**Background**
A consumer brand sells science kits for children of eight and up through toy and museum shops. It wants a solar powered mini robot kit, made under contract, that shows what a little sunlight can do. A child builds one small robot, then rebuilds it in other forms. There is no battery to buy or charge.

**Goals**
- One kit makes three robots, one at a time: one that walks, one that hangs from a stretched string and travels along it, and one that rolls.
- The walker covers at least 0.5 m a minute on a table in full sun.
- It also runs close under a 60 W filament lamp.
- The child can tip the solar panel toward the light, at least 20° each way from level, and it stays as set.
- It looks like a robot character, with a face.

**Constraints**
- Volume: 100,000 kits a year.
- Electrical rating: 1.5 V, 0.1 W.
- Size: no build over 110 mm in any direction, in any position.
- Mass: no build over 40 g.
- Assembly at home with one small cross-head screwdriver; no glue and no soldering. Whatever changes between builds comes apart with the fingers, at 50 N or less, and goes back many times.
- Moving mechanisms must not fall apart in the child's hands while the robot is open.
- Use: dry, indoors or out, including a window sill at 60 °C.
- Safety: EN 71-1 and ASTM F963 for ages eight and up.
- Cost: no more than US$3.50 a kit ex works, boxed.
- Nothing outside the kit has to fit it, apart from the screwdriver.

## Design

**What 0.1 W can lift**

I start with the power, because everything else has to live on it. Full sun brings about 1,000 W/m². Three silicon strips of 13.6 x 16.4 mm cover 669 mm², so they receive 0.67 W; at 17 % that is 0.11 W, or 1.5 V at 75 mA. The panel comes out at 47 x 20 mm.

An iron-core toy motor is cheaper, but it wants more current than this panel has, and least of all can it start under a lamp. I take a coreless motor, 6 x 12 mm, which gives 0.034 mN m at 7,000 rpm on 25 mA. It needs a third of the panel's full current, and that is my margin for lamps and haze.

The hardest steady job is raising the whole robot on one crank. At the 40 g limit and a 5 mm throw, that takes 0.040 x 9.81 x 5 = 2.0 mN m. A train of 173:1 at 65 % efficiency gives 0.034 x 173 x 0.65 = 3.8 mN m at 40 rpm, and 13 mN m stalled. Leaving out a 3:1 stage would give only 1.4 mN m, even at 72 %. A worm would save gears, but at the 30 % I expect of a small moulded one, the same ratio gives 1.8 mN m, which is also too little.

**One drive unit, three robots**

Separate outputs for walking, hanging and rolling would mean more gears and a bigger body. Instead, one axle carries two cranks, half a turn apart. Legs, hook arms or wheels go on the same crank pins. The cost aim settles this, and it also makes me use the same crank, link, foot, cap and wheel on both sides. Of the limbs, only legs and hook arms are handed.

**Folding the gears**

Four gear shafts in a row, with the motor behind, would make a body about 60 mm long that hangs well behind the feet. I run the train to and fro between two shafts 9.55 mm apart: 9 teeth to a 36-tooth crown, then 10 to 38, 12 to 36 and 10 to 38, all module 0.4. Each spur pair adds up to 48 teeth, so one centre distance serves all three. The crown gear turns the drive through a right angle, and the motor lies lengthwise in a body 33 mm long and 35 high.

The gears are moulded acetal, which runs on steel without grease. Stalled, the last wheel sees 13 / 7.6 = 1.7 N at its teeth. Over 1.5 mm of width, with a form factor of 0.3, that is 1.7 / (1.5 x 0.4 x 0.3) = 9 MPa; acetal yields at about 60. One shaft is a bought steel pin, 1.5 mm across and 18 long. The other is the output axle, cold headed with a 2 mm hexagon at each end for the cranks, a round 2.5 mm journal, and a knurled seat against a flange for the last gear. At this volume, heading wastes less steel than turning a flange from bar.

The child gets the body open and closes it, so a small bridge, pressed onto two posts of the case, holds the far ends of both shafts. The motor and its pinion could still slide out to the rear with the cover off, so an arm of the bridge hooks over the motor's end, and they stay in with the gears.

**Walking without falling over**

A two-legged robot normally has to shift its weight sideways, which needs another drive. I let each foot reach under the body instead. A foot is a U whose toes cross the middle plane by 9.2 mm, so with the 0.5 mm bevel of the sole the centre of mass stays about 8.7 mm inside the standing foot. Solid plates could not both do that. As weight passes from foot to foot, the crank pins stand 10 mm apart fore and aft; the toes are at most 5.4 mm wide where they overlap, so they interleave.

Longer feet would be steadier, but the swinging foot reaches up to 48 mm ahead of the axle and the lead loops up to 47 mm behind it. That is 95 of the 110 mm, so I stop at 58 mm.

A leg on a crank pin alone would flop. An arm, 27.5 mm long, runs back and up from each hip, and a link ties its end to a fixed pin on the body. With a plain eye at that pin the leg's angle would follow the crank rigidly. A slot with 2.7 mm of travel leaves the leg 8 to 16° free, so the landing foot can settle. More travel would let a lifted heel droop toward the other foot.

In each half turn the cranks alone move the body 10 mm over the standing foot: 20 mm a turn, 0.8 m a minute at 40 rpm. The legs also swing forward on their cranks, so I expect nearer 30 mm a turn.

**A head that aims**

A fixed flat panel under a sun 40° up catches sin 40° = 0.64 of the light. Tipped 26° toward it, with the body upright, it catches 0.91. So the panel is the head: its tray turns on two 3 mm pegs trapped between case and cover. A clamp screw would hold the setting, but it would be one more thing to adjust. I slit each socket into two sprung jaws that pinch the peg by 0.15 mm.

The panel slides under four lips and a sprung tongue closes behind it. The motor's two leads end in tinned bronze tabs, folded so that they press on pads under the panel. A screw pins each tab, and no one solders at home. The leads loop up behind the body, long enough for the tilt.

**Mouldings a child can pull apart**

ABS suits the body and limbs: polystyrene is too brittle for jaws and tongues. Most walls are 1.1 to 1.5 mm. Sockets that would need side cores are open channels, or are formed by steel from both mould halves, so only the hook arms need a slide.

I use two main kinds of fit. Cranks and bridge, which are pressed on once for good, have crush ribs. What the child remakes has round pegs 0.05 mm tight between the flats of a hexagonal hole, or 0.08 mm in a channel; these spring and are not crushed. Caps with such pegs hold the limbs on.

**Order of building**

The steel pin goes into the case, then the axle with its gear and the other gears. The motor slides into its cradle from the rear, the bridge is pressed on over gears and motor, the tray drops in, and the cover closes on four screws. Tabs, panel and two more screws of the same size follow. Then come cranks, links, legs with their feet, caps and face. To lift the cover again, the left crank has to be pulled off first, and its crush ribs then grip less well. No rebuild needs it, but this stays open: repeated pulls have to be tested, and a crank that comes loose needs a sprung fit.

**Check against the brief**

- Three builds: legs, hook arms, or wheels with a skid all go on the same unit. How well the hooks grip the string is to be tested.
- Character: met by a face with two domed eyes and a barred grin.
- Walking pace: to be tested. The cranks alone give 0.8 m a minute, less whatever the feet slip on a smooth table. I estimate torque peaks of 3.2 mN m, or 3.2 x 34 / 30 = 3.6 with the 4 g of walls that the gears need, close to the rated 3.8.
- 1.5 V, 0.1 W: met. A stalled motor gets no more than the panel's 75 mA, and 1.5 x 0.075 = 0.11 W, the brief's 0.1 when rounded.
- 60 W lamp: to be tested.
- Panel tilt: about 26° each way with the body upright; missed backward on the walker, whose body rocks as the cranks turn; met on the racer; missed forward on the climber. While the standing leg's crank pin is still 40° short of its lowest point, the end of the link's slot makes the walker lean 9° forward, which leaves 26 - 9 = 17°. The head needs at least 3° more travel backward; how much more has to be worked out from the lean over a whole turn. On a fin 7.8 mm deep the racer would lean back 14° and keep only 26 - 14 = 12°, so the skid's fin is 12 mm deep: the racer leans 3° and keeps 26 - 3 = 23°. It still rests on its skid with the head fully forward: I estimate that the head then pulls with 8 x 3 = 24 g mm ahead of the axle, and all the rest with 54 g mm behind it. The climber hangs back too: with the crank pins level, its front hook bears 8.5 mm lower on the body than the rear one, 37 mm behind it, which makes 13° and leaves 26 - 13 = 13°. The hooks' tips must stand further back, to hold the lean to 4° and keep 22°. Where they can stand has to be worked out, since the arms lean forward to clear the leads, and the climber's lean changes as the cranks turn. Holding is to be tested. Even with its weight 25 mm off the axis, an 8 g head would need 2 mN m, and I estimate 7 from the jaws.
- Size: met. The walker, the largest build, is 61 mm wide, at most 95 long and about 89 high with the head tipped back.
- Mass: met by estimate for the walker, 30 g, or 34 with the walls. The other two are under 35 g, but the walls can bring them to 35 + 4 = 39, so they must be weighed.
- Finger force: to be tested. I estimate 8 to 40 N for a cap. The grip after many rebuilds is to be tested too.
- Tools: met by six cross-head screws; whether a child can press the cranks on by hand is to be tested. Gears that stay in: not shown. The bridge holds them, the motor's pinion among them, but by a press fit alone; if 60 °C loosens it, it needs a screw.
- 60 °C: ABS softens only near 90 °C, but the dark panel gets hotter than the sill, so its tray's temperature has to be measured. The press fits may creep; to be tested.
- EN 71-1 and ASTM F963: missed at the gears; the rest is to be tested. The body is open all round between case and cover, so a finger can reach the gears and be nipped. Walls on the cover must close it but for the neck and the leads; 136 mm round, 21 wide and 1.2 thick, they add about 4 g. Two things have to be worked out: how they pass the bridge's front post and, at the rear, its hook over the motor, which both reach to within about 0.1 mm of the body's edge, and how the cover's peg channels are still moulded without slides, since their steel draws out just where the walls would stand.
- Cost: not costed; the boxed kit has to be priced against US$3.50 before release. The shared drive unit, common left and right parts and mostly slide-free moulds serve it.

There are weak spots. With the head tipped back, each link passes a rear lug of the tray with 0.2 mm of gap, and play can use that up; bevels on both let the link ride past. I estimate 1.7 mm between the rear toes at their closest, and loose joints could take nearly all of it. Both gaps have to be worked out with every joint at its loosest; if the toes can touch, they must be slimmer. The face stands 6 mm above the cells and 4.3 mm ahead of them, so light from the front must meet the panel at 54° or more, or it shades the first strip.

**Open gears and a robot that leans**

The walls, the hooks' shifted tips and the head's longer travel are not yet in the model that follows. All three hold up release: the walls for the child's fingers, the other two because the brief asks for the tilt that they give.

design.py (build123d, millimetres) builds the pieces and their assembly, and ends with product, the parts list, where each made piece names the folder of its shop programs. Its other words: bodies: what moves as one, the first standing still; joins: how the copies of a body hold; joints: a tree, each at 0 in the pose drawn; flexible: thin and springy; stops: copies that meet at the end of a range; loops: pins that close a linkage; couples: gears, screws, belts and cables; cables: drawn only; order: each copy with the way it comes from, and how far; show: about six seconds of the product at work; along: threaded on before the wire is fixed; beside: lies by the product; in_place: wound, tied or threaded where it sits; yearly: how many are made in a year; spec: the ratings, loads, sizes and flows of such a product; drives: what moves each axis; balances: it walks, flies, swims or balances. Part 1 of 2:

FILE: design.py
"""3-in-1 mini solar robot, built up as the walker; the racer's and the climber's pieces lie beside it."""
from functools import cache
from math import acos, atan2, copysign, cos, degrees, hypot, pi, radians, sin, tan

from build123d import *


# Gearbox and limb pieces are drawn in side view: X to the rear, Y up, Z across from the middle plane.
LEFT, RIGHT = 1, -1  # the cover's side, the case's side

# Mouldings and fits
WALL, RIB, LEAD = 1.5, 1.0, 0.3
DRAFT, STEEP = 0.6, 2.0  # on pins and ribs; on low rings and rims
PLAY, FLOAT = 0.25, 0.2  # round a running pin, and along it
HIP_PLAY, JOURNAL_PLAY = 0.12, 0.1  # the hips keep the body from rolling, the journals keep the gears in mesh
# What the child pulls apart again is a plain round peg between flats, or in an open channel: these spring and are not crushed.
# The core pins of these holes, of the hips and of the journals are left large and lapped to within 0.02 at the tool's trial.
PUSH, CHANNEL_PUSH = 0.05, 0.08
# What is pressed on once for good touches along lines, TIGHT, and holds by sharp ribs that are CRUSH tight
TIGHT, CRUSH, CRUSH_RIB, GRIP, EASE = 0.04, 0.2, 0.3, 2.9, 0.06  # EASE: the play where faces lie on faces
PIN_D, PEG_D, STUD_D = 4.0, 3.0, 2.7  # limb pins; face, baseplate and tilt pegs; foot and wheel studs
SCREW_D, SCREW_L, PILOT_D, SCREW_HOLE_D = 2.0, 6.0, 1.6, 2.3
SCREW_HEAD_D, SCREW_HEAD_H, SCREW_TIP_D = 3.8, 1.66, 0.4
MARK_H, TRIANGLE_R, DOT_R = 0.3, 1.3, 1.0

# Side plates, from the output axle
PLATE_L, PLATE_H, PLATE_R, PLATE_AT = 33.0, 35.0, 2.0, (2.8, 7.8)
OUTSIDE, RIM, RIM_WALL = 13.5, 3.0, 1.2
INSIDE, RIM_TOP = OUTSIDE - WALL, OUTSIDE - RIM
FRONT, REAR, BOTTOM = PLATE_AT[0] - PLATE_L / 2, PLATE_AT[0] + PLATE_L / 2, PLATE_AT[1] - PLATE_H / 2
SCREW_PITCH = (23.6, 27.2)
CORNERS = [(i, j) for i in (-1, 1) for j in (-1, 1)]
SCREWS = [(PLATE_AT[0] + i * SCREW_PITCH[0] / 2, PLATE_AT[1] + j * SCREW_PITCH[1] / 2) for i, j in CORNERS]
POST_D, BOSS_D, WELL_D = 4.3, 6.4, 4.5
BOSS_TIP, POST_TIP, SCREW_SEAT = 0.5, 1.4, 2.5
POST_RIB_AT, POST_RIB, POST_RIB_TOP, BOSS_WEB_AT, BOSS_WEB = 2.1, (1.6, 1.15), -0.4, 3.0, (1.6, 3.6)
RIVET_D, RIVET_PITCH, RIVET_ROW, NO_RIVET = 1.3, (6.0, 6.4), 6, [(0, 3), (5, 3), (2, 0)]
SOCKET_R, SOCKET_L, SOCKET_Y, SOCKET_Z = 2.5, 5.3, 9.8, 12.9  # for the face, at both ends
BASE_SOCKET_X, BASE_SOCKET_Z = 9.5, 12.0
CASE_PIN_AT, CASE_PIN_TIP, PLATE_MARK_AT = (0.0, 15.5), 20.1, (0.0, 9.7)
RING_D, RING_TOP, RING_BEVEL, RING_HOLLOW_D = 8.4, 15.0, 0.9, 6.0
RECESS, RECESS_GAP, CUP_BORE_D = 0.8, 0.6, 5.4
RECESS_BACK, CUP_D, CUP_FLOOR, CUP_LEAD = 0.6, 7.8, 10.1, 0.5
CUP_END = CUP_FLOOR - WALL
TILT_AT, TILT_SOCKET_D, TILT_SOCKET_Z = (PLATE_AT[0], 22.6), 5.3, 4.0
TILT_SLIT, TILT_SLIT_END, TILT_PINCH = 1.0, 11.0, 0.15

# Gear train: pinion, crown gear, second gear, third gear, output gear
MODULE, PRESSURE, SHIFT, BACKLASH = 0.4, 20, 0.25, 0.1  # the backlash comes off the wheels
PINION_T, CROWN_T = 9, 36  # tooth numbers
LAY_PINION_T, AXLE_WHEEL_T, AXLE_PINION_T, LAY_WHEEL_T = 10, 38, 12, 36
CLOSER = 0.05  # under load the teeth part the gears by their journals' play, so the shafts stand a little close
CENTRES, LAY_ANGLE = MODULE * (LAY_PINION_T + AXLE_WHEEL_T) / 2 - CLOSER, 115
LAY_AT = (CENTRES * cos(radians(LAY_ANGLE)), CENTRES * sin(radians(LAY_ANGLE)))
GEAR_W, OUTPUT_Z, THIRD_Z, SECOND_Z = 1.5, -7.9, -4.6, -1.8  # each wheel's face toward the case
OVERHANG, END_FLOAT = 0.3, 0.15  # of a pinion past the wheel that it drives; between two gears
LAY_BOSS_D, SPACER_D, COLLAR_D, OUTPUT_HUB_D = 4.2, 3.6, 5.4, 4.6
CROWN_R, CROWN_TIP, CROWN_ROOT, CROWN_BACK, CROWN_END = (7.0, 7.9), 1.55, 2.45, 3.35, 3.9
BACKUP_GAP = 0.25  # behind the crown, where the pinion pushes it away
AXLE_AF, AXLE_D, AXLE_L, AXLE_CLEAR_D = 2.0, 2.5, 29.0, 2.8  # its hexagonal ends and round journal; the cover's hole
SEAT_D, SEAT_L, SEAT_TIGHT, FLANGE_D, FLANGE_T = 2.8, 2.4, 0.05, 4.0, 0.8  # the output gear's knurled seat, and its stop
FLANGE_Z = THIRD_Z - OVERHANG - END_FLOAT - FLANGE_T
LAY_PIN_D, LAY_PIN_L, LAY_TIGHT = 1.5, 18.0, 0.02
AXLE_BORE_D, LAY_BORE_D = AXLE_D + JOURNAL_PLAY, LAY_PIN_D + JOURNAL_PLAY
BRIDGE_POSTS, BRIDGE_POST_D, BRIDGE_RIB_AT, SLEEVE_D, SPIGOT_D = [(-10.9, 0.0), (11.6, 0.7)], 4.0, 1.7, 5.4, 2.8
BRIDGE_FOOT, BRIDGE_WEB, BRIDGE_TOP, BRIDGE_EDGE = 1.6, 4.6, 6.7, 2.0
BRIDGE_POCKET, LAY_BOSS_TOP = 0.9, 7.3
AXLE_BOSS_TOP = CUP_END - FLOAT  # so that the cover shuts the bridge in

# Motor, along its axis from the lay pin
MOTOR_D, MOTOR_L, MOTOR_FACE, MOTOR_SLOPE = 6.0, 12.0, 10.2, 18
MOTOR_END = MOTOR_FACE + MOTOR_L
SHAFT_D, SHAFT_L, PINION_L, PINION_GAP = 1.0, 4.0, 4.0, 0.8
BUSH_D, BUSH_L, TERMINAL_X = 2.2, 0.4, 1.1
CRADLE_W, CRADLE_T, CRADLE_GAP, CHEEK_L, SADDLE_LIP = 8.0, 1.2, 0.1, 3.2, 1.4
STOP_AT, CHEEK_AT, SADDLE_AT = MOTOR_FACE - 0.5, MOTOR_FACE + 0.9, MOTOR_END - 0.6
CLAMP_AT, CLAMP_TIP, KEEPER_END, KEEPER_TIP, MOTOR_PLAY = MOTOR_FACE + 2.3, 1.2, MOTOR_END + 1.6, 1.8, 0.4  # in the cover
CATCH_AT, CATCH, CATCH_TIP = (MOTOR_END - 0.2, -2.55), (2.6, 2.3), 0.5  # the bridge's hook over the motor's rear end

# Crank, link, leg, foot and cap
THROW, DISC_D, LOBE_D, LOBE_BLEND, DRIVE_HOLE_AT = 5.0, 13.8, 6.9, 1.5, 3.9
DISC_Z, DISC_SKIN, DISC_FACE, HUB_D, DRIVE_BOSS_D = 14.0, 14.7, 15.8, 4.2, 4.8
HUB_END = CUP_FLOOR + FLOAT
LIMB_W, LIMB_T, LIMB_RIB, LEG_RIB, EYE_D, PIN_TIP = 7.8, 1.4, 1.2, 1.6, 6.2, 22.0
LINK_Z, LINK_NEAR, LINK_L = 15.6, 21.1, 27.3  # the ends of the slot, from the link's pin
LINK_FAR = 23.8  # a step low in the slot stops the case pin here, before the lifted heel droops onto the other foot
RAMP, LINK_BEVEL, LUG_BEVEL, BEVEL_RUN_OUT = 30, 0.9, 0.5, 20  # the lead-ins by which a link rides past the tipped head
LEG_Z = LINK_Z + LIMB_T + FLOAT
LEG_FACE = LEG_Z + LIMB_T
SHANK, ARM, ARM_ANGLE = 29.0, 27.5, 40
STUD_PITCH, ANKLE = 5.7, (8.4, 2.0, 3.4)
FOOT_L, FOOT_T, FOOT_IN, FOOT_OUT, FOOT_R, SOLE_BEVEL = 58.0, 3.0, 2.9, 3.8, 2.7, 0.5
TOE_L, TOE_ROOT, TOE_TIP, HEEL_L, HEEL_W = 27.8, 6.0, 3.7, 11.7, 7.7
SPINE_W, FOOT_RIB, FOOT_RIB_BEND, FOOT_RIB_END, FOOT_RIB_FALL = 1.2, 1.0, 25.6, 24.8, 0.04
CAP_D, CAP_CORE_D, CAP_L, CAP_FLUTES, FLUTE_R, CAP_WELL_D, CAP_FIN = 8.7, 7.5, 4.4, 8, 1.1, 5.7, 1.6
CAP_BEVEL = 0.7
CAP_PEG_D, CAP_PEG_L = 2.0, 2.7

# Head, from the tilt axis: X across, Y to the rear, Z up
TRAY_L, TRAY_W, TRAY_WALL, TRAY_UNDER, TRAY_FLOOR = 50.0, 22.6, 1.1, 9.0, 10.4
LUG_L, LUG_WINDOW, LUG_LAND, LUG_Z = 9.0, 3.8, 1.3, TRAY_UNDER + SOCKET_R
TRAY_TOP = LUG_Z + SOCKET_R
NECK_W, NECK_L, NECK_HOLLOW, TILT_PEG_TIP, PEG_WINDOW = 7.6, 5.3, (5.1, 3.1), 7.4, (4.6, 4.0)
LIP_L, LIP_W, LIP_T, LIP_R, LIPS_Y, LIP_WINDOW = 6.7, 3.2, 1.0, 0.9, (-9.9, 11.4), (4.1, 8.7)
LIP_HAUNCH = (2.2, 1.1)  # width and depth of the wedge under each lip
TONGUE_W, TONGUE_L, TONGUE_SLOT, CATCH_H = 9.8, 9.3, 1.5, 0.7
TONGUE_T, PANEL_Y = 1.0, -0.3  # the panel lies forward, on the catch
CONTACT_X, CONTACT_Y, CONTACT_BOSS_D, CONTACT_BOSS_Z, LEAD_SLOT = 7.0, 20.6, 6.8, 2.5, 3.3
TAB_W, TAB_T, TAB_H, TAIL_W, TAIL_L, TAB_HOLE_D, WIRE_D = 4.0, 0.15, 1.2, 2.8, 4.2, 0.8, 0.8
FOLD_Y, FOLD_R, CREST_Y, TAB_END = -3.6, 0.3, 1.4, 2.6  # the tab's spring leaf, from the screw
LEAF_TIP, LEAF_DROOP, LEAF_FREE = 0.5, 25, 8  # it is folded so many degrees short, and presses with 0.8 N
PANEL_L, PANEL_W, PANEL_R, BOARD_T, RESIN_T = 47.0, 20.0, 1.5, 0.8, 1.6
RESIN_STEPS = [(0, 0, 0), (RESIN_T / 2, 1.5, 2.1), (RESIN_T, 4.4, 6.2)]  # height, and how much narrower and shorter
PANEL_Z = TRAY_TOP - LIP_T - RESIN_T - BOARD_T
TAB_Z = PANEL_Z - TAB_H  # the floor of the tab's pocket
CONTACT_SEAT = TAB_Z + (TAB_HOLE_D - SCREW_TIP_D) - SCREW_L  # the head seats as the point fills the tab's hole
CELLS, CELL_L, CELL_W, CELL_T, CELL_LAP = 3, 13.6, 16.4, 0.2, 0.8  # number of strips
RIBBON_W, RIBBON_T, RIBBON_GAP, RIBBON_FOOT = 2.0, 0.1, 0.6, 1.4  # from each end of the string to its land

# Face, from its pegs: X across, Y up, Z forward
FACE_W, FACE_H, FACE_T, FACE_R, FACE_TOP, FACE_PEG_L = 31.0, 24.0, 3.0, 1.8, 6.1, 4.2
EYE_PITCH, EYE_RING_D, EYE_SUNK, DOME_D, DOME_R, EYE_RISE, PUPIL_D = 16.5, 10.3, 0.5, 9.4, 8.0, 1.2, 3.1
IRIS_D, IRIS_RISE, PUPIL_BEVEL = 7.2, 0.7, 0.4
DOME_HOLLOW, PEG_COLLAR_D = (1.6, 1.1), 4.2  # width and depth behind each eye; the shoulder of each peg
GRIN_TOP, GRIN_H, GRIN_W, CHIN_W, GRIN_RISE, GRIN_LIP = -7.7, 7.6, 29.4, 20.6, 0.8, 0.9
BARS, BAR_PITCH, BAR_W, FACE_RIVETS = 6, 3.1, 0.8, (28.0, 21.0)

# Racer and climber
WHEEL_D, TYRE_D, TYRE_W, TREAD_W, TREAD_H, WHEEL_Z = 50.0, 46.4, 3.6, 1.4, 0.5, 23.4
FELLOE_D, FELLOE_T, FELLOE_BEVEL, GUSSET_AT = 40.6, 1.2, (0.4, 0.9), 17.6
SPOKES, SPOKE_ARC_R, SPOKE_WAIST, SPOKE_RIB = 3, 27.2, 6.7, 1.8
HUBCAP_D, HUBCAP_H, NAVE_D, NAVE_HOLE_D, NUTS, NUTS_R, WHEEL_SOCKET_D = 12.4, 1.0, 6.4, 3.5, 8, 4.15, 6.5
WHEEL_SOCKET_PLAY, WHEEL_SOCKET_TAPER = 0.07, 1.2  # easy at the mouth and steeper than the crank pin, it grips the pin's end
HOOK_W, HOOK_KNEE, HOOK_H, HOOK_TIP, HOOK_SLOT = 11.6, 28.0, 67.5, (-18.2, -11.0), (9.8, 22.1)  # it leans away from the leads
HOOK_Z = DISC_FACE + FLOAT + WALL / 2
HOOK_LINE = [(-4.0, HOOK_Z), (25.5, HOOK_Z), (31.0, 20.0), (49.0, 20.0), (55.0, 15.0), (62.0, 4.5), (66.3, 0.0), (60.8, -7.5)]  # up, across
HOOK_APEX, HOOK_BEND_R, HOOK_SPINE_END, HOOK_MARK_AT = 6, 3.0, (-12.5, 62.0), (-2.5, 37.0)
BASE_W, BASE_L, FIN_ROOT, FIN_TIP, FIN_R = 27.4, 20.0, -9.0, (17.3, -12.0), 0.8  # so deep that the racer leans back only 3 degrees
STRING_D, HANK_D, HANK_TURNS = 1.2, 30.0, 9

CRANK_ANGLE, LEAN = 130, 3  # the left crank pin, from the rear, upward; the gearbox, forward, as far as the slots let it
HEAD_TILT, TILT_RANGE = -17, 26.5
HANG, HANG_END = 15, 120  # how far a rising leg's own weight turns it heel down, and the crank angle at which it has swung back


def turned(*outline):
    """The solid that an outline of (radius, z) sweeps about Z."""
    with BuildPart() as body:
        with BuildSketch(Plane.XZ):
            Polygon(*outline, align=None)
        revolve(axis=Axis.Z)
    return body.part


def flank(d, start, end, draft, land):
    """(radius, z) along a pin or hole: parallel over the land that grips, then drafted."""
    way, length = copysign(1, end - start), abs(end - start)
    land = min(land, length)
    bend = [(d / 2, start + way * land)] if 0 < land < length else []
    return way, [(d / 2, start), *bend, (d / 2 - (length - land) * tan(radians(draft)), end)]


def pin(d, root, tip, draft=DRAFT, lead=LEAD, land=0.0):
    """A post along Z, d across at its root, with a lead-in at its tip."""
    way, (*side, (r, _)) = flank(d, root, tip, draft, land)
    end = [(r, tip - way * lead), (r - lead, tip)] if lead else [(r, tip)]
    return turned((0, root), *side, *end, (0, tip))


def bore(d, mouth, floor, draft=0.0, lead=LEAD, land=0.0):
    """A cored hole along Z, d across at its mouth, with a lead-in there."""
    way, (first, *side) = flank(d, mouth, floor, draft, land)
    start = [(d / 2 + lead, mouth), (d / 2, mouth + way * lead)] if lead else [first]
    return turned((0, mouth), *start, *side, (0, floor))


def push_bore(d, mouth, floor, tight=PUSH, draft=0.0):
    """A hexagonal hole along Z whose flats grip a round peg d across, with a lead-in."""
    way, r = copysign(1, floor - mouth), (d - tight) / 2
    with BuildPart() as hole:
        with BuildSketch(Plane.XY.offset(mouth)):
            RegularPolygon(r, 6, major_radius=False, rotation=30)
        extrude(amount=floor - mouth, taper=draft)
        add(turned((0, mouth), (r + LEAD, mouth), (r - LEAD, mouth + 2 * way * LEAD), (0, mouth + 2 * way * LEAD)))
    return hole.part


def ribbed_bore(d, mouth, floor, play=-TIGHT, ribs=3, hexagon=True, lead=0.15):
    """A hole along Z for a plain pin d across, with a lead-in and crush ribs, the first on +X; a hexagon's stand on its flats."""
    way, r = copysign(1, floor - mouth), (d + play) / 2
    with BuildPart() as hole:
        with BuildSketch(Plane.XY.offset(mouth)):
            if hexagon:
                RegularPolygon(r, 6, major_radius=False, rotation=30)
            else:
                Circle(r)
            with PolarLocations((d - CRUSH) / 2 + CRUSH_RIB, ribs):
                RegularPolygon(CRUSH_RIB, 4, mode=Mode.SUBTRACT)
        extrude(amount=floor - mouth)
        wide, narrow = (r / cos(pi / 6) if hexagon else r) + lead, d / 2 - CRUSH
        add(turned((0, mouth), (wide, mouth), (narrow, mouth + way * (wide - narrow)), (0, mouth + way * (wide - narrow))))
    return hole.part


def cap_seat(mouth, floor):
    """The hole in a pin's end: it grips a cap's peg, and goes on as a plain core."""
    end = mouth + copysign(CAP_PEG_L + FLOAT, floor - mouth)
    return push_bore(CAP_PEG_D, mouth, end) + bore(CAP_PEG_D - 2 * LEAD, end, floor, STEEP, lead=0)


def rib(length, width, root, tip, draft=DRAFT):
    """A drafted block along Z, length by width at its root."""
    less = 2 * abs(tip - root) * tan(radians(draft))
    with BuildPart() as block:
        with Locations(Location((0, 0, (root + tip) / 2), (90 if tip > root else -90, 0, 0))):
            Wedge(length, abs(tip - root), width, less / 2, less / 2, length - less / 2, width - less / 2)
    return block.part


def oblong(centres, width, root, tip, draft=DRAFT):
    """A drafted block along Z with round ends, width across at its root."""
    with BuildPart() as block:
        with BuildSketch(Plane.XY.offset(root)):
            SlotCenterToCenter(centres, width)
        extrude(amount=tip - root, taper=draft)
    return block.part


def rivet(z, way=1):
    """A mock rivet head on the face at z."""
    with BuildPart() as head:
        with BuildSketch(Plane.XZ):
            with BuildLine():
                Polyline((0, z + way * RIVET_D / 3), (0, z), (RIVET_D / 2, z))
                TangentArc((0, z + way * RIVET_D / 3), (RIVET_D / 2, z), tangent=(1, 0))
            make_face()
        revolve(axis=Axis.Z)
    return head.part


def side_mark(side, z, height):
    """A triangle on all that belongs on the left, a dot on the right."""
    with BuildPart() as mark:
        with BuildSketch(Plane.XY.offset(z)):
            if side == LEFT:
                RegularPolygon(TRIANGLE_R, 3, rotation=90)
            else:
                Circle(DOT_R)
        extrude(amount=height)
    return mark.part


def crank_outline(side=LEFT, grow=0.0):
    with BuildSketch() as outline:
        Circle(DISC_D / 2 + grow)
        with Locations((THROW, 0)):
            Circle(LOBE_D / 2 + grow)
        fillet(outline.vertices().filter_by(lambda v: abs(v.Y) > 1), LOBE_BLEND)
    return Rot(Z=90 - 90 * side) * outline.sketch


def socket_places(side):
    """The three peg sockets of a side plate: X of each place points into the plate."""
    return [Location((FRONT, SOCKET_Y, side * SOCKET_Z), 0), Location((REAR, SOCKET_Y, side * SOCKET_Z), 180),
            Location((BASE_SOCKET_X, BOTTOM, side * BASE_SOCKET_Z), 90)]


def trough(r, length, depth):
    """A round-bottomed shape along X whose straight sides run depth along Z."""
    with BuildPart() as shape:
        with BuildSketch(Plane.YZ):
            with BuildLine():
                Polyline((-r, 0), (-r, depth), (r, depth), (r, 0))
                ThreePointArc((r, 0), (0, -r if depth > 0 else r), (-r, 0))
            make_face()
        extrude(amount=length)
    return shape.part


def socket_channels(side):
    """Open toward the middle, so that they need no side core."""
    return [place * (trough(PEG_D / 2, SOCKET_L, side * RIM_TOP - place.position.Z)
                     & Pos(Z=-place.position.Z) * rib(2 * (SOCKET_L - RIB), 2 * SOCKET_R, side * RIM_TOP, side * CASE_PIN_TIP, draft=1))
            for place in socket_places(side)]


def tilt_bore(mouth, floor):
    """The hole for a tilt peg: two flats that pinch it run right down to the floor, so that the core draws out."""
    with BuildPart() as hole:
        add(bore(PEG_D + EASE, mouth, floor, DRAFT, lead=0))
        add(rib(PEG_D - TILT_PINCH, 2 * PEG_D, mouth, floor), mode=Mode.INTERSECT)
        add(pin(PEG_D + 2 * LEAD, mouth, mouth + copysign(2 * LEAD, floor - mouth), draft=45, lead=0))
    return hole.part


def side_plate(side, axle_hole):
    """What case and cover share: the tray, its sockets, the link's pin and the axle's hole."""
    with BuildPart() as plate:
        with BuildSketch(Plane.XY.offset(side * RIM_TOP)):
            with Locations(PLATE_AT):
                RectangleRounded(PLATE_L, PLATE_H, PLATE_R)
        extrude(amount=side * RIM, taper=DRAFT)
        fillet(plate.edges().group_by(Axis.Z)[-1 if side == LEFT else 0], 0.4)
        with BuildSketch(Plane.XY.offset(side * RIM_TOP)):
            with Locations(PLATE_AT):
                RectangleRounded(PLATE_L - 2 * RIM_WALL, PLATE_H - 2 * RIM_WALL, PLATE_R - RIM_WALL)
        extrude(amount=side * (RIM - WALL), taper=STEEP, mode=Mode.SUBTRACT)

        # The outline that the crank is lined up with, and the cup whose floor takes the thrust of its hub
        extrude(Pos(Z=side * INSIDE) * crank_outline(side, RECESS_GAP + RIB), amount=-side * RECESS_BACK)
        add(pin(CUP_D, side * INSIDE, side * CUP_END))
        for place in socket_places(side):
            add(place * trough(SOCKET_R, SOCKET_L, side * RIM_TOP - place.position.Z))
        with Locations(PLATE_AT):  # the sockets end flush with the drafted rim
            add(rib(PLATE_L, PLATE_H, side * RIM_TOP, side * CASE_PIN_TIP) + rib(PLATE_L, PLATE_H, side * RIM_TOP, 0), mode=Mode.INTERSECT)
        extrude(Pos(Z=side * OUTSIDE) * crank_outline(side, RECESS_GAP), amount=-side * RECESS, mode=Mode.SUBTRACT)
        add(bore(CUP_BORE_D, side * (OUTSIDE - RECESS), side * CUP_FLOOR, DRAFT), mode=Mode.SUBTRACT)
        add(bore(axle_hole, side * CUP_END, side * CUP_FLOOR, lead=CUP_LEAD), mode=Mode.SUBTRACT)

        # The link's pin on its thrust pad, which is hollow from inside
        with Locations(CASE_PIN_AT):
            add(pin(RING_D, side * OUTSIDE, side * RING_TOP, draft=STEEP, lead=RING_BEVEL))
            add(bore(RING_HOLLOW_D, side * INSIDE, side * (RING_TOP - WALL), STEEP, lead=0), mode=Mode.SUBTRACT)
            add(pin(PIN_D - 2 * LEAD, side * (RING_TOP - WALL), side * (INSIDE + LEAD), STEEP))
            add(pin(PIN_D, side * RING_TOP, side * CASE_PIN_TIP))
            add(cap_seat(side * CASE_PIN_TIP, side * OUTSIDE), mode=Mode.SUBTRACT)
        with Locations(PLATE_MARK_AT):
            add(side_mark(side, side * OUTSIDE, side * MARK_H))

        # Mock rivets round the edge, but for the three places that sockets and crank take
        last = RIVET_ROW - 1
        ring = [(i, j) for i in range(RIVET_ROW) for j in range(RIVET_ROW) if {i, j} & {0, last} and (i, j) not in NO_RIVET]
        with Locations(PLATE_AT), Locations(*[((i - last / 2) * RIVET_PITCH[0], (j - last / 2) * RIVET_PITCH[1]) for i, j in ring]):
            add(rivet(side * OUTSIDE, side))

        # The socket is slit into two jaws, which the head's peg spreads: their spring keeps the tilt
        with Locations(TILT_AT):
            add(pin(TILT_SOCKET_D, side * INSIDE, side * TILT_SOCKET_Z, lead=0))
            add(tilt_bore(side * TILT_SOCKET_Z, side * (TILT_SLIT_END + 0.5)), mode=Mode.SUBTRACT)
            add(rib(TILT_SLIT + 0.15, TILT_SOCKET_D + 0.4, side * TILT_SOCKET_Z, side * TILT_SLIT_END), mode=Mode.SUBTRACT)
    return plate.part


ON_MOTOR = Location(LAY_AT, MOTOR_SLOPE)


def motor_room(d, start, end):
    return ON_MOTOR * Pos(X=(start + end) / 2) * Rot(Y=90) * Solid.make_cylinder(d / 2, end - start, Plane.XY.offset((start - end) / 2))


@cache
def make_case():
    root = -INSIDE
    with BuildPart() as case:
        add(side_plate(RIGHT, AXLE_BORE_D))

        # Motor cradle: a front stop between two cheeks, a spine and a rear saddle
        with Locations(ON_MOTOR):
            with Locations((STOP_AT, 0)):
                add(rib(CRADLE_T, CRADLE_W, root, -CRADLE_GAP))
            with Locations(*[(CHEEK_AT, way * (CRADLE_W - CRADLE_T + 0.1) / 2) for way in (-1, 1)]):
                add(rib(CHEEK_L, CRADLE_T, root, -CRADLE_GAP))
            with Locations((STOP_AT + MOTOR_L / 2, 0)):
                add(rib(MOTOR_L, CRADLE_T, root, -MOTOR_D / 2 + 0.4))
            with Locations((SADDLE_AT, SADDLE_LIP / 2)):
                add(rib(CRADLE_T, CRADLE_W + SADDLE_LIP, root, -CRADLE_GAP))
        add(motor_room(MOTOR_D, MOTOR_FACE, MOTOR_END + 1), mode=Mode.SUBTRACT)
        add(motor_room(MOTOR_D - 1, MOTOR_FACE - 2, MOTOR_FACE), mode=Mode.SUBTRACT)

        # Screw posts, each with two ribs
        for (i, j), at in zip(CORNERS, SCREWS):
            with Locations(at):
                add(pin(POST_D, root, POST_TIP))
                with Locations((i * POST_RIB_AT, 0), Location((0, j * POST_RIB_AT), 90)):
                    add(rib(*POST_RIB, root, POST_RIB_TOP))
                add(bore(PILOT_D + 0.05, POST_TIP, SCREW_SEAT - SCREW_L - 1, DRAFT, lead=0.2), mode=Mode.SUBTRACT)

        # Posts for the bridge, and the lay pin's seat
        with Locations(*BRIDGE_POSTS):
            add(pin(BRIDGE_POST_D, root, BRIDGE_FOOT, lead=0))
            with Locations(*[Location((0, way * BRIDGE_RIB_AT), 90) for way in (-1, 1)]):
                add(rib(*POST_RIB, root, BRIDGE_FOOT - FLOAT, draft=0.5))
            add(pin(SPIGOT_D, BRIDGE_FOOT, BRIDGE_FOOT + GRIP, draft=0, lead=0.2))
            add(pin(SPIGOT_D - 0.6, BRIDGE_FOOT + GRIP, BRIDGE_TOP - LEAD, draft=STEEP))
        with Locations(LAY_AT):
            top = OUTPUT_Z - OVERHANG - END_FLOAT
            add(pin(LAY_BOSS_D, root, top))
            add(bore(LAY_PIN_D - LAY_TIGHT, top, root), mode=Mode.SUBTRACT)
        add(socket_channels(RIGHT), mode=Mode.SUBTRACT)
    return case.part


@cache
def make_cover():
    with BuildPart() as cover:
        add(side_plate(LEFT, AXLE_CLEAR_D))  # the axle runs in case and bridge, as the lay pin stands in them

        # Two saddles close the cradle, the rear one halved to pass the bridge's hook. Their spine bites on the motor with a crush rib and keeps it from sliding out,
        # and its front end backs the crown gear
        with Locations(ON_MOTOR):
            with Locations((CLAMP_AT, 0)):
                add(rib(CRADLE_T, CRADLE_W - 1, INSIDE, CLAMP_TIP))
            with Locations((SADDLE_AT, (CRADLE_W - 1) / 4)):
                add(rib(CRADLE_T, (CRADLE_W - 1) / 2, INSIDE, CLAMP_TIP))
            with Locations(((CLAMP_AT + KEEPER_END) / 2, 0)):
                add(rib(KEEPER_END - CLAMP_AT, CRADLE_T, INSIDE, KEEPER_TIP))
            with Locations(((CROWN_R[0] - RIB + CLAMP_AT) / 2, 0)):
                add(rib(CLAMP_AT - CROWN_R[0] + RIB, CRADLE_T, INSIDE, CROWN_BACK + BACKUP_GAP))
            with Locations(Rot(Y=-90)):
                add(ribbed_bore(MOTOR_D, -MOTOR_FACE, -MOTOR_END - MOTOR_PLAY, EASE, ribs=1, hexagon=False), mode=Mode.SUBTRACT)

        # Bosses that slip over the case's posts and sink the screw heads
        for (i, j), at in zip(CORNERS, SCREWS):
            with Locations(at):
                add(pin(BOSS_D, INSIDE, BOSS_TIP, lead=0.2))
                with Locations((i * BOSS_WEB_AT, 0)):
                    add(rib(*BOSS_WEB, INSIDE, RIM_TOP, draft=0))
                add(bore(POST_D - 0.05, BOSS_TIP, POST_TIP, lead=0.2), mode=Mode.SUBTRACT)
                add(bore(WELL_D, OUTSIDE, SCREW_SEAT, draft=DRAFT, lead=0.2), mode=Mode.SUBTRACT)
                add(bore(SCREW_HOLE_D, SCREW_SEAT, POST_TIP, lead=0), mode=Mode.SUBTRACT)
        add(socket_channels(LEFT), mode=Mode.SUBTRACT)
    return cover.part


@cache
def make_bridge():
    """Holds the far ends of lay pin and axle, and the motor's rear end, so that gears and motor stay in the case while the cover is off."""
    with BuildPart() as bridge:
        with BuildSketch(Plane.XY.offset(BRIDGE_WEB)):
            Polygon(*BRIDGE_POSTS, LAY_AT, align=None)
            offset(amount=BRIDGE_EDGE)
        extrude(amount=BRIDGE_TOP - BRIDGE_WEB)
        with BuildSketch(Plane.XY.offset(BRIDGE_TOP)):
            Polygon(*BRIDGE_POSTS, LAY_AT, align=None)
            offset(amount=BRIDGE_EDGE - RIB)
        extrude(amount=-BRIDGE_POCKET, mode=Mode.SUBTRACT)

        # An arm from the rear post hooks over the motor's end and down behind it
        post, catch = Vector(BRIDGE_POSTS[1]), (ON_MOTOR * Pos(*CATCH_AT)).position
        with Locations(Location((post + catch) * 0.5, degrees(atan2(catch.Y - post.Y, catch.X - post.X)))):
            add(oblong((catch - post).length, BRIDGE_EDGE, BRIDGE_WEB, BRIDGE_TOP))
        with Locations(ON_MOTOR):
            with Locations(CATCH_AT):
                add(rib(*CATCH, BRIDGE_TOP, CATCH_TIP))
        add(motor_room(MOTOR_D + FLOAT, MOTOR_FACE, MOTOR_END + FLOAT), mode=Mode.SUBTRACT)
        with Locations(*BRIDGE_POSTS):
            add(pin(SLEEVE_D, BRIDGE_WEB, BRIDGE_FOOT, lead=0))
            add(pin(SLEEVE_D, BRIDGE_WEB, BRIDGE_TOP, draft=0, lead=0))
            add(ribbed_bore(SPIGOT_D, BRIDGE_FOOT, BRIDGE_WEB), mode=Mode.SUBTRACT)
            add(bore(SPIGOT_D + 0.6, BRIDGE_TOP, BRIDGE_WEB, STEEP, lead=0), mode=Mode.SUBTRACT)
        add(pin(SLEEVE_D, BRIDGE_WEB, AXLE_BOSS_TOP, lead=0.2))
        add(bore(AXLE_BORE_D, BRIDGE_WEB, AXLE_BOSS_TOP, lead=CUP_LEAD), mode=Mode.SUBTRACT)
        with Locations(LAY_AT):
            add(pin(SPACER_D, CROWN_END + END_FLOAT, LAY_BOSS_TOP, draft=0, lead=0.2))
            add(bore(LAY_PIN_D - LAY_TIGHT, CROWN_END + END_FLOAT, LAY_PIN_L - INSIDE + 2 * FLOAT), mode=Mode.SUBTRACT)
    return bridge.part


def involute(angle):
    return tan(angle) - angle


def half_tooth(teeth, shift, r):
    """Half the angle that a tooth fills at radius r."""
    pitch, alpha = MODULE * teeth / 2, radians(PRESSURE)
    thick = MODULE * (pi / 2 + 2 * shift * tan(alpha)) - (BACKLASH if shift < 0 else 0)
    return thick / (2 * pitch) + involute(alpha) - involute(acos(min(1, pitch * cos(alpha) / r)))


def gear_outline(teeth, shift):
    """Involute teeth, one of them on +X."""
    pitch = MODULE * teeth / 2
    root, tip = pitch - MODULE * (1.25 - shift), pitch + MODULE * (1 + shift)
    start = max(root, pitch * cos(radians(PRESSURE)))

    def at(r, way, tooth=0):
        angle = 2 * pi * tooth / teeth + way * half_tooth(teeth, shift, r)
        return (r * cos(angle), r * sin(angle))

    with BuildLine() as tooth:
        for way in (-1, 1):
            ThreePointArc(*[at(r, way) for r in (start, (start + tip) / 2, tip)])
            if start > root:
                Line(at(root, way), at(start, way))
        Line(at(tip, -1), at(tip, 1))
        Line(at(root, 1), at(root, -1, 1))
    return Face(Wire([place * edge for place in PolarLocations(0, teeth).locations for edge in tooth.edges()]))


def teeth_between(teeth, shift, start, end):
    with BuildPart() as gear:
        extrude(Pos(Z=start) * gear_outline(teeth, shift), amount=end - start, dir=(0, 0, 1))
    return gear.part


@cache
def make_pinion():
    """Its blind bore bottoms on the shaft's end, which keeps it clear of the motor's bush."""
    with BuildPart() as pinion:
        add(teeth_between(PINION_T, SHIFT, 0, PINION_L))
        add(ribbed_bore(SHAFT_D, 0, SHAFT_L - PINION_GAP), mode=Mode.SUBTRACT)
    return pinion.part


def crown_tooth():
    """At each radius it is the rack that rolls on the pinion there, so its flanks flatten outward."""
    with BuildPart() as tooth:
        for r in CROWN_R:
            roll = r * PINION_T / CROWN_T
            slope = tan(acos(MODULE * PINION_T / 2 * cos(radians(PRESSURE)) / roll))
            half = pi * r / CROWN_T - roll * half_tooth(PINION_T, SHIFT, roll) - BACKLASH / 2
            with BuildSketch(Plane.YZ.offset(r)):
                Polygon(*[(way * (half + (z - roll) * slope), z) for way, z in ((-1, CROWN_ROOT), (-1, CROWN_TIP), (1, CROWN_TIP), (1, CROWN_ROOT))], align=None)
        loft(ruled=True)
    return tooth.part


@cache
def make_crown_gear():
    collar = SECOND_Z + GEAR_W + END_FLOAT  # it keeps the second gear off the crown's teeth
    with BuildPart() as gear:
        add(pin(2 * CROWN_R[1] + 0.1, CROWN_ROOT, CROWN_BACK, draft=0, lead=0))
        with PolarLocations(0, CROWN_T):
            add(crown_tooth())
        add(pin(SPACER_D, CROWN_BACK, CROWN_END, draft=0, lead=0))
        add(pin(COLLAR_D, CROWN_ROOT, collar, lead=0))
        add(teeth_between(LAY_PINION_T, SHIFT, SECOND_Z - OVERHANG, collar))
        add(bore(LAY_BORE_D, SECOND_Z - OVERHANG, CROWN_END), mode=Mode.SUBTRACT)
    return gear.part


@cache
def make_second_gear():
    """Loose on the axle's round journal."""
    with BuildPart() as gear:
        add(teeth_between(AXLE_WHEEL_T, -SHIFT, SECOND_Z, SECOND_Z + GEAR_W))
        add(teeth_between(AXLE_PINION_T, SHIFT, THIRD_Z - OVERHANG, SECOND_Z))
        add(bore(AXLE_BORE_D, THIRD_Z - OVERHANG, SECOND_Z + GEAR_W), mode=Mode.SUBTRACT)
    return gear.part


@cache
def make_third_gear():
    """Loose on the lay pin."""
    end = SECOND_Z - OVERHANG - END_FLOAT
    with BuildPart() as gear:
        add(teeth_between(LAY_WHEEL_T, -SHIFT, THIRD_Z, THIRD_Z + GEAR_W))
        add(teeth_between(LAY_PINION_T, SHIFT, OUTPUT_Z - OVERHANG, THIRD_Z))
        add(pin(SPACER_D, THIRD_Z + GEAR_W, end, draft=0, lead=0))
        add(bore(LAY_BORE_D, OUTPUT_Z - OVERHANG, end), mode=Mode.SUBTRACT)
    return gear.part


@cache
def make_output_gear():
    """Pressed onto the axle's knurl, home against the flange."""
    with BuildPart() as gear:
        add(teeth_between(AXLE_WHEEL_T, -SHIFT, OUTPUT_Z, OUTPUT_Z + GEAR_W))
        add(pin(OUTPUT_HUB_D, FLANGE_Z - SEAT_L, FLANGE_Z, draft=0, lead=0))
        add(bore(SEAT_D - SEAT_TIGHT, FLANGE_Z, FLANGE_Z - SEAT_L), mode=Mode.SUBTRACT)
    return gear.part


AXLE_FLATS = [(-AXLE_L / 2, -CUP_FLOOR), (CUP_FLOOR, AXLE_L / 2)]  # from, to


def axle_outline():
    """(radius, z) of the axle over the corners of its hexagons."""
    r, corner, seat, end = AXLE_D / 2, AXLE_AF / 2 / cos(pi / 6), SEAT_D / 2, AXLE_L / 2
    tip = [(r, CUP_FLOOR - FLOAT), (corner, CUP_FLOOR), (corner, end - LEAD), (corner - LEAD, end), (0, end)]
    middle = [(r, FLANGE_Z - SEAT_L), (seat, FLANGE_Z - SEAT_L + LEAD), (seat, FLANGE_Z), (FLANGE_D / 2, FLANGE_Z),
              (FLANGE_D / 2, FLANGE_Z + FLANGE_T), (r, FLANGE_Z + FLANGE_T)]
    return [(x, -z) for x, z in reversed(tip)] + middle + tip


@cache
def make_axle():
    """Round where it runs, with a hexagon for each crank and a knurled seat for the output gear."""
    with BuildPart() as axle:
        add(turned(*axle_outline()))
        for start, end in AXLE_FLATS:
            with BuildSketch(Plane.XY.offset(start)):
                Circle(FLANGE_D)
                RegularPolygon(AXLE_AF / 2, 6, major_radius=False, mode=Mode.SUBTRACT)
            extrude(amount=end - start, mode=Mode.SUBTRACT)
    return axle.part


def make_lay_pin():
    """ISO 2338 1.5 x 18."""
    r = LAY_PIN_D / 2
    return turned((0, 0), (r - 0.15, 0), (r, 0.15), (r, LAY_PIN_L - 0.15), (r - 0.15, LAY_PIN_L), (0, LAY_PIN_L))


@cache
def make_screw():
    """Pan-head tapping screw 2 x 6 with a cross recess."""
    with BuildPart() as screw:
        r, head, top = SCREW_D / 2, SCREW_HEAD_D / 2, SCREW_HEAD_H
        add(turned((0, -SCREW_L), (SCREW_TIP_D / 2, -SCREW_L), (r, 1.6 - SCREW_L), (r, 0), (head, 0), (head, top - 0.7), (head - 0.6, top), (0, top)))
        with PolarLocations(0, 2, angular_range=180):  # the recess
            add(rib(2.1, 0.5, top, 0.7, draft=8), mode=Mode.SUBTRACT)
    return screw.part


def make_motor():
    """Coreless 6 x 12: the can, front face on z = 0."""
    with BuildPart() as can:
        Cylinder(MOTOR_D / 2, MOTOR_L, align=(Align.CENTER, Align.CENTER, Align.MAX))
        chamfer(can.edges().filter_by(GeomType.CIRCLE), 0.15)
        add(pin(BUSH_D, 0, BUSH_L, draft=0, lead=0))
        add(bore(SHAFT_D + 0.04, BUSH_L, 2 - MOTOR_L, lead=0), mode=Mode.SUBTRACT)
        with Locations((0, MOTOR_D / 2, -MOTOR_L), (0, -MOTOR_D / 2, -MOTOR_L)):  # where the can is staked over its end cap
            Box(1.2, 0.8, 1.2, mode=Mode.SUBTRACT)
    return can.part


def make_motor_shaft():
    return pin(SHAFT_D, 2.1 - MOTOR_L, SHAFT_L, draft=0, lead=0.1)


def capped_pin(root):
    """A limb's pin, whose end takes a cap's peg and stops the cap short of the limb."""
    with BuildPart() as post:
        add(pin(PIN_D, root, PIN_TIP))
        add(cap_seat(PIN_TIP, root), mode=Mode.SUBTRACT)
    return post.part


@cache
def make_crank():
    with BuildPart() as crank:
        extrude(Pos(Z=DISC_Z) * crank_outline(), amount=DISC_FACE - DISC_Z)
        fillet(crank.edges().group_by(Axis.Z)[-1], 0.3)
        add(bore(DISC_D - 2 * RIB, DISC_Z, DISC_SKIN, lead=0), mode=Mode.SUBTRACT)
        add(pin(HUB_D, DISC_SKIN, HUB_END))
        add(ribbed_bore(AXLE_AF, HUB_END, AXLE_L / 2, EASE, lead=0.2), mode=Mode.SUBTRACT)
        with Locations((THROW, 0)):
            add(capped_pin(DISC_FACE))
        with Locations((-DRIVE_HOLE_AT, 0)):  # for the racer wheel's stud
            add(pin(DRIVE_BOSS_D, DISC_SKIN, DISC_Z, draft=0, lead=0))
            add(push_bore(STUD_D, DISC_FACE, DISC_Z), mode=Mode.SUBTRACT)
    return crank.part


@cache
def make_link():
    """Its pin is the origin; the slot lets the leg lie flat on the ground while the body rocks."""
    slot_at, slot_l = (-(LINK_NEAR + LINK_L) / 2, 0), LINK_L - LINK_NEAR
    with BuildPart() as link:
        with BuildSketch(Plane.XY.offset(LINK_Z)):
            with Locations((-LINK_L / 2, 0)):
                SlotCenterToCenter(LINK_L, LIMB_W)
        extrude(amount=LIMB_T)
        fillet(link.edges().group_by(Axis.Z)[-1], 0.3)

        # The leg's play lets the pin's end in behind the head's rear lug, so it is bevelled on the inside
        with BuildSketch(Plane.XY.offset(LINK_Z + LIMB_T)) as nose:
            r = LIMB_W / 2 + (LIMB_T - LINK_BEVEL) / tan(radians(RAMP))
            apex, spread = r / sin(radians(BEVEL_RUN_OUT)), 2 * LINK_L * tan(radians(BEVEL_RUN_OUT))
            Polygon((apex, 0), (apex - 2 * LINK_L, spread), (apex - 2 * LINK_L, -spread), align=None)
            fillet(nose.vertices().sort_by(Axis.X)[-1], r)
        extrude(amount=-LIMB_T, taper=90 - RAMP, mode=Mode.INTERSECT)
        with Locations(slot_at):
            add(oblong(slot_l, EYE_D + 0.1, LINK_Z, CASE_PIN_TIP - FLOAT))
            add(oblong(slot_l, EYE_D + 0.1, LINK_Z, RING_TOP + FLOAT))
            add(oblong(slot_l, PIN_D + PLAY, CASE_PIN_TIP, LINK_Z + LIMB_T), mode=Mode.SUBTRACT)
        with Locations((-(LINK_NEAR + LINK_FAR) / 2, 0)):
            add(oblong(LINK_FAR - LINK_NEAR, PIN_D + PLAY, CASE_PIN_TIP, RING_TOP), mode=Mode.SUBTRACT)
            add(oblong(LINK_FAR - LINK_NEAR, PIN_D + PLAY + 2 * LEAD, RING_TOP + FLOAT, LINK_Z, draft=45), mode=Mode.SUBTRACT)
        add(capped_pin(LINK_Z + LIMB_T))
    return link.part


EYE_AT = (ARM * cos(radians(ARM_ANGLE)), ARM * sin(radians(ARM_ANGLE)))


@cache
def leg_body():
    """The hip, on the crank pin, is the origin."""
    def bars(width):
        with BuildSketch() as outline:
            Rectangle(width, SHANK - ANKLE[1] / 2, align=(Align.CENTER, Align.MAX))
            with Locations((EYE_AT[0] / 2, EYE_AT[1] / 2)):
                SlotCenterToCenter(ARM, width, rotation=ARM_ANGLE)
        return outline.sketch

    with BuildPart() as leg:
        extrude(Pos(Z=LEG_Z) * bars(LIMB_W), amount=LIMB_T)
        extrude(Pos(Z=LEG_FACE) * bars(SPINE_W), amount=LEG_RIB)
        with Locations((0, ANKLE[1] / 2 - SHANK, LEG_FACE)):
            Box(*ANKLE)
        with Locations(*[Location((way * STUD_PITCH / 2, -SHANK, LEG_FACE), (90, 0, 0)) for way in (-1, 1)]):
            add(pin(STUD_D, 0, FOOT_T - FLOAT, draft=0))
        with Locations((0, 0), EYE_AT):
            add(pin(EYE_D, LEG_FACE, PIN_TIP - FLOAT, lead=0))
        add(pin(EYE_D, LEG_Z, DISC_FACE + FLOAT, lead=0))
        add(bore(PIN_D + HIP_PLAY, DISC_FACE + FLOAT, PIN_TIP, DRAFT), mode=Mode.SUBTRACT)  # drafted as the crank pin is
        with Locations(EYE_AT):
            add(bore(PIN_D + PLAY, LEG_Z, PIN_TIP), mode=Mode.SUBTRACT)
    return leg.part


def handed(body, side, mark_at, inner_face):
    with BuildPart() as piece:
        add(body)
        if side == RIGHT:
            mirror(about=Plane.XY, mode=Mode.REPLACE)
        with Locations(mark_at):
            add(side_mark(side, side * inner_face, side * MARK_H), mode=Mode.SUBTRACT)
    return piece.part


def make_left_leg():
    return handed(leg_body(), LEFT, (0, -SHANK / 2), LEG_Z)


def make_right_leg():
    return handed(leg_body(), RIGHT, (0, -SHANK / 2), LEG_Z)


def foot_outline(less=0.0):
    """The U that opens toward -X, under the body, and the tab on its outside."""
    end, tip = FOOT_L / 2 - less, TOE_TIP / 2 - TOE_L
    half = [(-FOOT_IN + less, end - TOE_ROOT + 2 * less), (tip, end - TOE_TIP + 2 * less)]
    with BuildSketch() as outline:
        with BuildLine() as rim:
            Polyline((-FOOT_IN + less, 0), *half)
            ThreePointArc(half[-1], (less - TOE_L, FOOT_L / 2 - TOE_TIP / 2), (tip, end))
            Polyline((tip, end), (FOOT_OUT - less, end), (FOOT_OUT - less, HEEL_W / 2 - less), (HEEL_L - HEEL_W / 2, HEEL_W / 2 - less))
            CenterArc((HEEL_L - HEEL_W / 2, 0), HEEL_W / 2 - less, 0, 90)
            mirror(about=Plane.XZ)
        make_face()
        corner = lambda x, y: outline.vertices().filter_by(lambda v: hypot(v.X - x, abs(v.Y) - y) < 0.01)
        fillet(corner(FOOT_OUT - less, end), FOOT_R - less)
        fillet(corner(*half[0]), FOOT_R + less)
        fillet(corner(FOOT_OUT - less, HEEL_W / 2 - less), 1.0 + less)
    return outline.sketch


@cache
def make_foot():
    """Stands on z = 0, with the leg's studs on the Y axis."""
    bend, tip = (0, FOOT_RIB_BEND), (-FOOT_RIB_END, FOOT_L / 2 - TOE_TIP / 2)
    with BuildPart() as foot:
        extrude(foot_outline(), amount=FOOT_T, dir=(0, 0, 1))
        fillet(foot.edges().group_by(Axis.Z)[-1], 0.6)
        chamfer(foot.edges().group_by(Axis.Z)[0], SOLE_BEVEL)
        # Cored from the sole
        extrude(foot_outline(RIM_WALL), amount=FOOT_T - WALL, dir=(0, 0, 1), mode=Mode.SUBTRACT)
        with Locations(((FOOT_OUT - FOOT_IN) / 2, 0)):
            Box(FOOT_IN + FOOT_OUT - 2 * RIB, ANKLE[0] + 2 * RIM_WALL, FOOT_T - WALL, align=(Align.CENTER, Align.CENTER, Align.MIN))

        # A rib along the top, which runs out toward the tips
        with BuildPart(mode=Mode.PRIVATE) as ribs:
            with BuildSketch(Plane.XY.offset(FOOT_T)):
                with BuildLine():
                    FilletPolyline((0, ANKLE[0] / 2 + SPINE_W), bend, tip, radius=FOOT_R)
                    offset(amount=SPINE_W / 2)
                make_face()
                mirror(about=Plane.XZ)
            extrude(amount=FOOT_RIB, dir=(0, 0, 1))
            split(bisect_by=Plane((tip[0] - 1, 0, FOOT_T + 0.1), z_dir=(-FOOT_RIB_FALL, 0, 1)), keep=Keep.BOTTOM)
        add(ribs.part)
        with Locations((0, STUD_PITCH / 2), (0, -STUD_PITCH / 2)):
            add(push_bore(STUD_D, FOOT_T, 0), mode=Mode.SUBTRACT)
    return foot.part


@cache
def make_cap():
    """Its underside, z = 0, seats on the pin's end."""
    with BuildPart() as cap:
        with BuildSketch():
            Circle(CAP_CORE_D / 2)
            with PolarLocations(CAP_D / 2 - FLUTE_R, CAP_FLUTES):
                Circle(FLUTE_R)
        extrude(amount=CAP_L, taper=DRAFT)
        add(pin(CAP_D + 2 * FLOAT, 0, CAP_L, draft=0, lead=CAP_BEVEL + FLOAT), mode=Mode.INTERSECT)
        add(bore(CAP_WELL_D, CAP_L, WALL, draft=DRAFT, lead=0.2), mode=Mode.SUBTRACT)
        with BuildSketch(Plane.XZ):
            with BuildLine():
                r = CAP_WELL_D / 2 + 0.3
                Polyline((-r, CAP_L), (-r, WALL), (r, WALL), (r, CAP_L))
                ThreePointArc((r, CAP_L), (0, CAP_L + CAP_FIN), (-r, CAP_L))
            make_face()
        extrude(amount=SPINE_W / 2, both=True)
        add(pin(CAP_PEG_D, 0, -CAP_PEG_L, draft=0))
    return cap.part


LUG_PLACES = [(i * SOCKET_Z, j * (TRAY_L - LUG_L) / 2, LUG_Z) for i, j in CORNERS]


def lug_cores(above):
    """A lug's hole is cored from below at its ends and from above in its middle."""
    r, end = PEG_D / 2, (LUG_L - LUG_WINDOW) / 2
    runs, way = ([(-LUG_WINDOW / 2, LUG_WINDOW)], 1) if above else ([(-LUG_L / 2, end), (LUG_WINDOW / 2, end)], -1)
    cores = []
    for (x, y, z), (start, length) in ((at, run) for at in LUG_PLACES for run in runs):
        with BuildPart() as core:
            with Locations(Location((x, y + start, z), 90)):
                add(trough(r, length, way * SOCKET_R))
            with Locations((x + copysign(r, x), y + start + length / 2, z + way * (SOCKET_R + LUG_LAND) / 2)):  # leaves the outer wall a land
                Box(2 * r, length, SOCKET_R - LUG_LAND)
        cores.append(core.part)
    return cores


def tray_room():
    """Where the panel lies, open at the front, and the two slots for the leads."""
    room = Pos(Y=-TRAY_WALL) * rib(TRAY_W - 2 * TRAY_WALL + 0.1, TRAY_L, TRAY_TOP, TRAY_FLOOR)
    return [room, *[Pos(way * CONTACT_X, TRAY_L / 2 - TRAY_WALL) * rib(LEAD_SLOT, 3 * TRAY_WALL, TRAY_TOP, TAB_Z) for way in (-1, 1)]]


POCKET_FRONT, POCKET_REAR = FOLD_Y - FOLD_R - TAB_T - FLOAT, TAB_END + FLOAT


def tab_pockets():
    return [Pos(way * CONTACT_X, CONTACT_Y + (POCKET_FRONT + POCKET_REAR) / 2) * rib(TAB_W + 2 * FLOAT, POCKET_REAR - POCKET_FRONT, TRAY_FLOOR, TAB_Z)
            for way in (-1, 1)]


def lip_windows():
    x = TRAY_W / 2 - TRAY_WALL - LIP_WINDOW[0] / 2 + 0.1
    return [Pos(way * x, y) * rib(*LIP_WINDOW, TRAY_UNDER, TRAY_TOP - LIP_T, draft=DRAFT) for way in (-1, 1) for y in LIPS_Y]


def neck_cores():
    """The neck's hollow, and the windows through which the pegs' upper halves are formed."""
    x = NECK_W / 2 + PEG_WINDOW[0] / 2 - 0.2
    return [rib(*NECK_HOLLOW, TRAY_FLOOR, 0, draft=1), *[Pos(X=way * x) * rib(*PEG_WINDOW, TRAY_FLOOR, 0, draft=1) for way in (-1, 1)]]

@cache
def make_panel_support():
    inner = TRAY_W / 2 - TRAY_WALL
    low = (Align.CENTER, Align.CENTER, Align.MIN)
    with BuildPart() as tray:
        with Locations((0, 0, TRAY_UNDER)):
            Box(TRAY_W, TRAY_L, TRAY_TOP - TRAY_UNDER, align=low)

        # Four lugs; the face plugs into the front pair
        for x, y, z in LUG_PLACES:
            with Locations(Location((x, y - LUG_L / 2, z), (0, 0, 90)) * Rot(X=-90 if x > 0 else 90)):
                add(trough(SOCKET_R, LUG_L, SOCKET_Z - inner))
        add(tray_room() + lug_cores(True) + lug_cores(False), mode=Mode.SUBTRACT)
        with BuildSketch(Plane.XY.offset(TRAY_UNDER)):  # a lead-in for the links at each lug's inner end
            crest, end = SOCKET_Z + SOCKET_R, TRAY_L / 2 - LUG_L
            Polygon((crest - LUG_BEVEL, end), (crest + LUG_BEVEL, end), (crest + LUG_BEVEL, end + 2 * LUG_BEVEL / tan(radians(RAMP))), align=None)
            mirror(about=Plane.YZ)
            mirror(about=Plane.XZ)
        extrude(amount=TRAY_TOP - TRAY_UNDER, dir=(0, 0, 1), mode=Mode.SUBTRACT)

        # Lips over the panel
        with Locations(*[(way * (inner - LIP_W / 2 + 0.5), y, TRAY_TOP - LIP_T) for way in (-1, 1) for y in LIPS_Y]):
            with BuildPart(mode=Mode.PRIVATE) as lip:
                Box(LIP_W + 1, LIP_L, LIP_T, align=low)
                fillet(lip.edges().filter_by(Axis.Z), LIP_R)
            add(lip.part)
        add(lip_windows(), mode=Mode.SUBTRACT)
        for y in LIPS_Y:  # each is a wedge that follows the panel's sloping edge
            with BuildSketch(Plane.XZ.offset(-y)):
                root, under = inner + FLOAT, TRAY_TOP - LIP_T
                Polygon((root - LIP_HAUNCH[0], under), (root, under - LIP_HAUNCH[1]), (root, under), align=None)
                mirror(about=Plane.YZ)
            extrude(amount=LIP_L / 2, both=True)

        # The tongue ducks as the panel slides in, and its catch rises behind it
        with BuildSketch(Plane.XY.offset(TRAY_UNDER)):
            with Locations(*[(way * (TONGUE_W + TONGUE_SLOT) / 2, -TRAY_L / 2) for way in (-1, 1)]):
                SlotOverall(2 * TONGUE_L, TONGUE_SLOT, rotation=90)
        extrude(amount=TRAY_FLOOR - TRAY_UNDER, mode=Mode.SUBTRACT)
        with Locations((0, -TRAY_L / 2, TRAY_UNDER)):
            Box(TONGUE_W + TONGUE_SLOT, 2 * (TONGUE_L - TONGUE_SLOT / 2), TRAY_FLOOR - TRAY_UNDER - TONGUE_T, align=low, mode=Mode.SUBTRACT)
        with BuildSketch(Plane.YZ):
            nose, back, top = -TRAY_L / 2, PANEL_Y - PANEL_L / 2, TRAY_FLOOR + CATCH_H
            Polygon((nose, TRAY_FLOOR), (back, TRAY_FLOOR), (back, top), (back - 0.3, top), (nose, TRAY_FLOOR + 0.2), align=None)
        extrude(amount=TONGUE_W / 2, both=True)

        # Each lead's tab lies in a pocket over a screw boss; the floor is sunk under it
        with Locations((CONTACT_X, CONTACT_Y), (-CONTACT_X, CONTACT_Y)):
            with Locations((0, (TRAY_L / 2 - CONTACT_Y + POCKET_FRONT - RIB / 2) / 2)):
                add(rib(TAB_W + 2 * (FLOAT + RIB), TRAY_L / 2 - CONTACT_Y - POCKET_FRONT + RIB / 2, TRAY_UNDER, TAB_Z - RIB, draft=STEEP))
            add(pin(CONTACT_BOSS_D, TRAY_UNDER, CONTACT_BOSS_Z))
            add(bore(WELL_D - 0.2, CONTACT_BOSS_Z, CONTACT_SEAT, DRAFT), mode=Mode.SUBTRACT)
            add(bore(PILOT_D, CONTACT_SEAT, TRAY_FLOOR), mode=Mode.SUBTRACT)
        add(tab_pockets() + tray_room()[1:], mode=Mode.SUBTRACT)

        # The neck and its two pegs
        add(rib(NECK_W + 0.2, NECK_L + 0.2, TRAY_UNDER, 0))
        with Locations((-NECK_W / 2, 0)):
            add(trough(NECK_L / 2, NECK_W, 0.5))
        add(neck_cores(), mode=Mode.SUBTRACT)
        with Locations(Rot(Y=90), Rot(Y=-90)):
            add(pin(PEG_D, NECK_W / 2 - 0.5, TILT_PEG_TIP, draft=2 * STEEP, land=2.0))  # only its land bears, at the jaws' free ends
    return tray.part


@cache
def make_panel_board():
    with BuildPart() as board:
        with BuildSketch():
            RectangleRounded(PANEL_W, PANEL_L, PANEL_R)
        extrude(amount=BOARD_T)
    return board.part


@cache
def make_solar_cells():
    """Silicon strips in series, each lapped on the next. The plus ribbon leaves the back of the rear strip, and the minus ribbon
    steps down from the face of the front one; each is soldered to a land beyond the silicon."""
    end, top = CELLS * CELL_L / 2, CELL_T + RIBBON_T
    foot, toe = end + RIBBON_GAP, end + RIBBON_GAP + RIBBON_FOOT
    with BuildPart() as cells:
        Box(CELL_W, CELLS * CELL_L, CELL_T, align=(Align.CENTER, Align.CENTER, Align.MIN))
        with Locations((0, 0, CELL_T)), GridLocations(0, CELL_L, 1, CELLS - 1):
            Box(CELL_W, CELL_LAP, CELL_T / 2, align=(Align.CENTER, Align.CENTER, Align.MIN))
        with BuildSketch(Plane.YZ):
            Polygon((end, 0), (toe, 0), (toe, RIBBON_T), (end, RIBBON_T), align=None)
            Polygon((-toe, 0), (-foot, 0), (-end - FLOAT, CELL_T), (RIBBON_W - end, CELL_T), (RIBBON_W - end, top),
                    (-end - FLOAT, top), (-foot, RIBBON_T), (-toe, RIBBON_T), align=None)
        extrude(amount=RIBBON_W / 2, both=True)
    return cells.part


def make_panel_resin():
    """Poured over the cells; it sets as a low dome."""
    with BuildPart() as resin:
        for z, narrower, shorter in RESIN_STEPS:
            with BuildSketch(Plane.XY.offset(z)):
                RectangleRounded(PANEL_W - narrower, PANEL_L - shorter, PANEL_R)
        loft(ruled=True)
        add(make_solar_cells(), mode=Mode.SUBTRACT)
    return resin.part


TAIL_HOLE_Y = TAB_END + TAIL_L - TAIL_W / 2
LEAF_RUN, LEAF_RISE = CREST_Y - FOLD_Y, TAB_H - 2 * (FOLD_R + TAB_T)  # between the centres of the fold and the crest
LEAF_L, LEAF_SLOPE = hypot(LEAF_RUN, LEAF_RISE), degrees(atan2(LEAF_RISE, LEAF_RUN))


def tab_outline(front):
    """Corners of the flat as (x, y, radius), from its front end to the end of its tail and back."""
    right = [(TAB_W / 2, front, 0.3), (TAB_W / 2, TAB_END, 0.3), (TAIL_W / 2, TAB_END, 0.2), (TAIL_W / 2, TAB_END + TAIL_L, 1.2)]
    return right + [(-x, y, r) for x, y, r in reversed(right)]
